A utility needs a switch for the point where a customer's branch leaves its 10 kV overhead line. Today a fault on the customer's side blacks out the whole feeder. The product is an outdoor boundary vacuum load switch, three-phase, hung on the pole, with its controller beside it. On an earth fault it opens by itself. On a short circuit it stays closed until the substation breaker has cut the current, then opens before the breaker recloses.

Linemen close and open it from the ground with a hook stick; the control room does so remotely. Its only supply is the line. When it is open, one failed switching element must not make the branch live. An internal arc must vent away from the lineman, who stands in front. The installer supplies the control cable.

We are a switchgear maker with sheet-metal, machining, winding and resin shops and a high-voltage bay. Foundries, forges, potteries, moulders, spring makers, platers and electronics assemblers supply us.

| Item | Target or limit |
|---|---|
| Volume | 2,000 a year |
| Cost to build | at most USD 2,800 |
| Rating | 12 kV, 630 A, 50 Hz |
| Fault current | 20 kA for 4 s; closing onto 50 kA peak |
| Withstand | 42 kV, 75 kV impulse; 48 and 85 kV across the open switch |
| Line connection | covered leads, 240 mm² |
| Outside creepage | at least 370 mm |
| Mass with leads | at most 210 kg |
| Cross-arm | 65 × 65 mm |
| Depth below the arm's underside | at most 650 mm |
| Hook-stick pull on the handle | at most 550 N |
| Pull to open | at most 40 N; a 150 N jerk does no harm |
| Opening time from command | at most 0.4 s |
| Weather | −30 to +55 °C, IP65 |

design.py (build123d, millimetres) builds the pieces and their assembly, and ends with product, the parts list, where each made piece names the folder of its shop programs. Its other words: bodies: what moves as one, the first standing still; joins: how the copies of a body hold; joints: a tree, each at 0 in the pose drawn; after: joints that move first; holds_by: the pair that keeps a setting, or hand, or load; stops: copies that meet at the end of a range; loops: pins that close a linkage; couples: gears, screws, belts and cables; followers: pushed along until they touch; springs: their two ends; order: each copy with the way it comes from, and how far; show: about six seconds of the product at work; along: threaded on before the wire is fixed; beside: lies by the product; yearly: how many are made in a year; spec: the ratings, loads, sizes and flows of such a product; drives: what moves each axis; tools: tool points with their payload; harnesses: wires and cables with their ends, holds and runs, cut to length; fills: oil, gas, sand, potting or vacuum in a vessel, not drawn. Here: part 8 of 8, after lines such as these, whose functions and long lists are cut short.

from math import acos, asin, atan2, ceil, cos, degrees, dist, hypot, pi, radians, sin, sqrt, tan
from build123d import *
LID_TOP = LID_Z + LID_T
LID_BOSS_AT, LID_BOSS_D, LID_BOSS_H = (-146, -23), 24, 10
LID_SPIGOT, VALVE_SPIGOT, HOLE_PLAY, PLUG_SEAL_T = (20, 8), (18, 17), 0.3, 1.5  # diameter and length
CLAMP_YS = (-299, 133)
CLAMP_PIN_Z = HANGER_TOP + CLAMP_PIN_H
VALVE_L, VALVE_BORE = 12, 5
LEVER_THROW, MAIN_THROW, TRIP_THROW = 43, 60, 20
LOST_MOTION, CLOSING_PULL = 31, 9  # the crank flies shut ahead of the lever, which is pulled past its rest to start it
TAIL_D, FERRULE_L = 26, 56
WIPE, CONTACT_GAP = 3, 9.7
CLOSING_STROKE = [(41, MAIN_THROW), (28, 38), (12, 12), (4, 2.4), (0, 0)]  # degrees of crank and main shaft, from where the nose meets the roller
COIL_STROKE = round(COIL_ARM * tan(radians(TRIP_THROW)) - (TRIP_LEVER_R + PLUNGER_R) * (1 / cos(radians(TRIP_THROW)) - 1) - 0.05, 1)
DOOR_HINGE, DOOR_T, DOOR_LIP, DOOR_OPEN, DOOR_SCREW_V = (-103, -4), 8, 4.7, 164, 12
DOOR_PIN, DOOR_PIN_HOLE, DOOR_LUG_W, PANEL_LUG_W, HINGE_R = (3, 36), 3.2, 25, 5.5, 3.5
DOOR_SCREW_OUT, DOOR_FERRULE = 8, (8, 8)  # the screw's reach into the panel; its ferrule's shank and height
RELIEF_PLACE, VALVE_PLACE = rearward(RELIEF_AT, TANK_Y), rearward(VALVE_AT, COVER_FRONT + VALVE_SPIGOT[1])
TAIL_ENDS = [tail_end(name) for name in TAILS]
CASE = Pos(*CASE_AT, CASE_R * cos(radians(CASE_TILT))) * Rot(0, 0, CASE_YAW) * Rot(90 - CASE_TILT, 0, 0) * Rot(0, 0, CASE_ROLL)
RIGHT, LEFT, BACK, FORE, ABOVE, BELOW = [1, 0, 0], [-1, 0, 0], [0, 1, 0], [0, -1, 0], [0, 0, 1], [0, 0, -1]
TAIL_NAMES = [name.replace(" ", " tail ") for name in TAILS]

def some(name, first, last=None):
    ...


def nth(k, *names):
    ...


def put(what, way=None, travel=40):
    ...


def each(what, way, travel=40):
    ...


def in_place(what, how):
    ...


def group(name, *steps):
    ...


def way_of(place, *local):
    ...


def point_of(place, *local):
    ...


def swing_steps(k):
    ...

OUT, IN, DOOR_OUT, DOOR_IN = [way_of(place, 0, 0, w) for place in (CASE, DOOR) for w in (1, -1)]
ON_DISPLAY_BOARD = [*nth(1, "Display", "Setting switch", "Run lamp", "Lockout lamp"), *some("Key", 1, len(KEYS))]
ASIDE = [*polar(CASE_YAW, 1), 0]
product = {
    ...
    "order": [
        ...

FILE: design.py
        *each(["Pointer-1", "Pointer screw-1", "@trip arm", "Trip arm washer-1", "Trip arm bolt-1", "@lever", "Lever washer-1", "Lever bolt-1"], FORE),
        *each(["Washer M12-5", "Earth bolt-1"], LEFT),
        *[step for k, way in ((1, LEFT), (2, RIGHT)) for step in (group(f"rail {k}", put(f"Carrying rail-{k}"), put(f"Rail strut-{2 * k - 1}", FORE), put(f"Rail strut-{2 * k}", BACK)), put(f"@rail {k}", way, 60))],
        *[put(some(name, 1, 8)[first::2], way) for name in ("Rail washer", "Rail bolt") for first, way in ((0, FORE), (1, BACK))],
        group("hanger", put(["Front hanger leg-1", "Rear hanger leg-1"]), *each([some("Hanger angle", 1, 2), "Hanger tie-1", some("Clamp bracket", 1, 2)], ABOVE)),
        put("@hanger", ABOVE, 80),
        *each([some("Washer M12", 1, 2), some("Hanger bolt", 1, 2)], FORE),
        *each([some("Washer M12", 3, 4), some("Hanger bolt", 3, 4)], BACK),
        *[step for k in (3, 4, 1, 2) for step in swing_steps(k)],
        *[step for k, (tail, end) in enumerate(zip(TAIL_NAMES, TAIL_ENDS), 1) for step in (in_place(f"{tail}-1", "threaded"), {"put": [f"Boot-{k}"], "along": f"{tail}-1"}, put(f"Ferrule-{k}", end.z_dir, FERRULE_L))],  # each tail is pushed into its stem, crimped, and then coiled
        group("display board", put("Display board-1"), put(ON_DISPLAY_BOARD, OUT)),
        group("door", put("Controller door-1"), put(["Door gasket-1", "Door card-1"], DOOR_IN), put(nth(1, "Screw ferrule", "Thumb screw"), DOOR_OUT)),
        group(
            "panel",
            put("Controller panel-1"),
            put([*some("Panel socket O-ring", 1, 2), *some("Capped socket O-ring", 1, 2), *nth(1, "Selector O-ring", "Lamp O-ring")], OUT),
            put(["Screw insert-6", "Key plate-1", "Alarm lamp-1", *some("Data plate", 1, 2), *nth(1, "Panel socket", "Supply socket")], OUT),
            *each([some("Socket screw", 1, 6), nth(1, "Capped socket", "Socket cap"), nth(2, "Capped socket", "Socket cap"), nth(1, "Selector switch", "Selector knob")], OUT),
            put([*some("Socket nut", 1, 2), *nth(1, "Selector nut", "Lamp nut")], IN),
            *each(["@display board", some("Board screw", 1, 5), some("Board spacer", 1, 5), *nth(1, "Earth lock washer", "Panel earth screw", "Main board"), some("Spacer screw", 1, 5)], IN),
        ),

        group(
            "controller",
            put("Controller case-1"),
            *each([some("Screw insert", 1, 5), "Panel gasket-1", "@panel", some("Panel screw", 1, 5), "@door"], OUT, 120),
            {"put": ["Door pin-1"], "path": [way_of(CASE, DOOR_PIN[1] + 4, 0, 0), way_of(CASE, 0, 0, 60)]},
        ),
        put("@controller", RIGHT, 300),
        put("Remote control-1", ASIDE, 300),
    ],
    "show": [
        {"move": {"crank": LEVER_THROW}, "seconds": 1.4},  # charge
        {"move": {"trip coil": COIL_STROKE, "selector": 45}, "seconds": 0.5},  # trip; the coil is only pulsed, and the pawl then keeps the trip shaft turned
        {"move": {"main shaft": MAIN_THROW}, "seconds": 0.7},  # open; the contacts part at speed, and the dashpot then lets the blades out slowly
        {"move": {"lever": -LOST_MOTION, "selector": -45}, "seconds": 0.5},  # the lever takes up its lost motion
        *[{"move": {"crank": crank, "main shaft": shaft}, "seconds": 0.3} for crank, shaft in CLOSING_STROKE[:2]],  # and pushes the crank past dead centre
        *[{"move": {"crank": crank, "lever": CLOSING_STROKE[1][0] - LOST_MOTION - crank, "main shaft": shaft}, "seconds": 0.2} for crank, shaft in CLOSING_STROKE[2:]],  # the spring closes alone, while the lever stands
        {"move": {"trip coil": 0, "lever": 0}, "seconds": 0.3},  # latch
        {"move": {"selector": 0, "remote": 150, "door screw.slide": DOOR_SCREW_OUT}, "seconds": 0.5},
        {"move": {"door": DOOR_OPEN}, "seconds": 0.8},
        {"move": {"door screw.slide": 0, "door screw.turn": -360}, "seconds": 0.4},
    ],
    "spec": {
        "grams": 185000,
        "volts": 12000,
        "amps": 630,
        "hz": 50,
        "ka": 20,
        "bil_kv": 75,
        "watts_lost": 180,  # in the tank, without the tails
        "cooling": "GNAN",
        "use": "outdoor",
        "celsius": [-30, 55],
        "ip": "IP65",
        "mates": [["Earth bolt-1", "stud M12"], ["DIN rail-1", "DIN rail"], ["Terminal strip-1", "DIN foot"], ["Cable gland-1", "gland M16"]],
        "swap": {"pull": BELOW, "grip": "Carrying rail-1", "release": "swing bolt 3", "live": False, "tools": True},  # lowered from the cross-arm
        "flows": [{"of": "SF6 gas", "bar": 0.2, "in": point_of(VALVE_PLACE, 0, 0, VALVE_L - 1), "out": [*LID_BOSS_AT, LID_TOP - LID_SPIGOT[1] + 1], "bore": VALVE_BORE}],  # filled cold to the air's pressure; 0.2 bar when hot
        "work": [{"drive": "main shaft", "by": "spring", "out": "contact A", "travel": CONTACT_GAP}, {"drive": "trip coil", "by": "motor", "out": "trip", "travel": TRIP_THROW, "rated": 30}],
        "loads": [{"joint": "lever", "newtons": 520}, *[{"on": f"Clamp bracket-{k}", "newtons": 900, "way": ABOVE, "at": [0, y, CLAMP_PIN_Z]} for k, y in enumerate(CLAMP_YS, 1)]],
    },
}
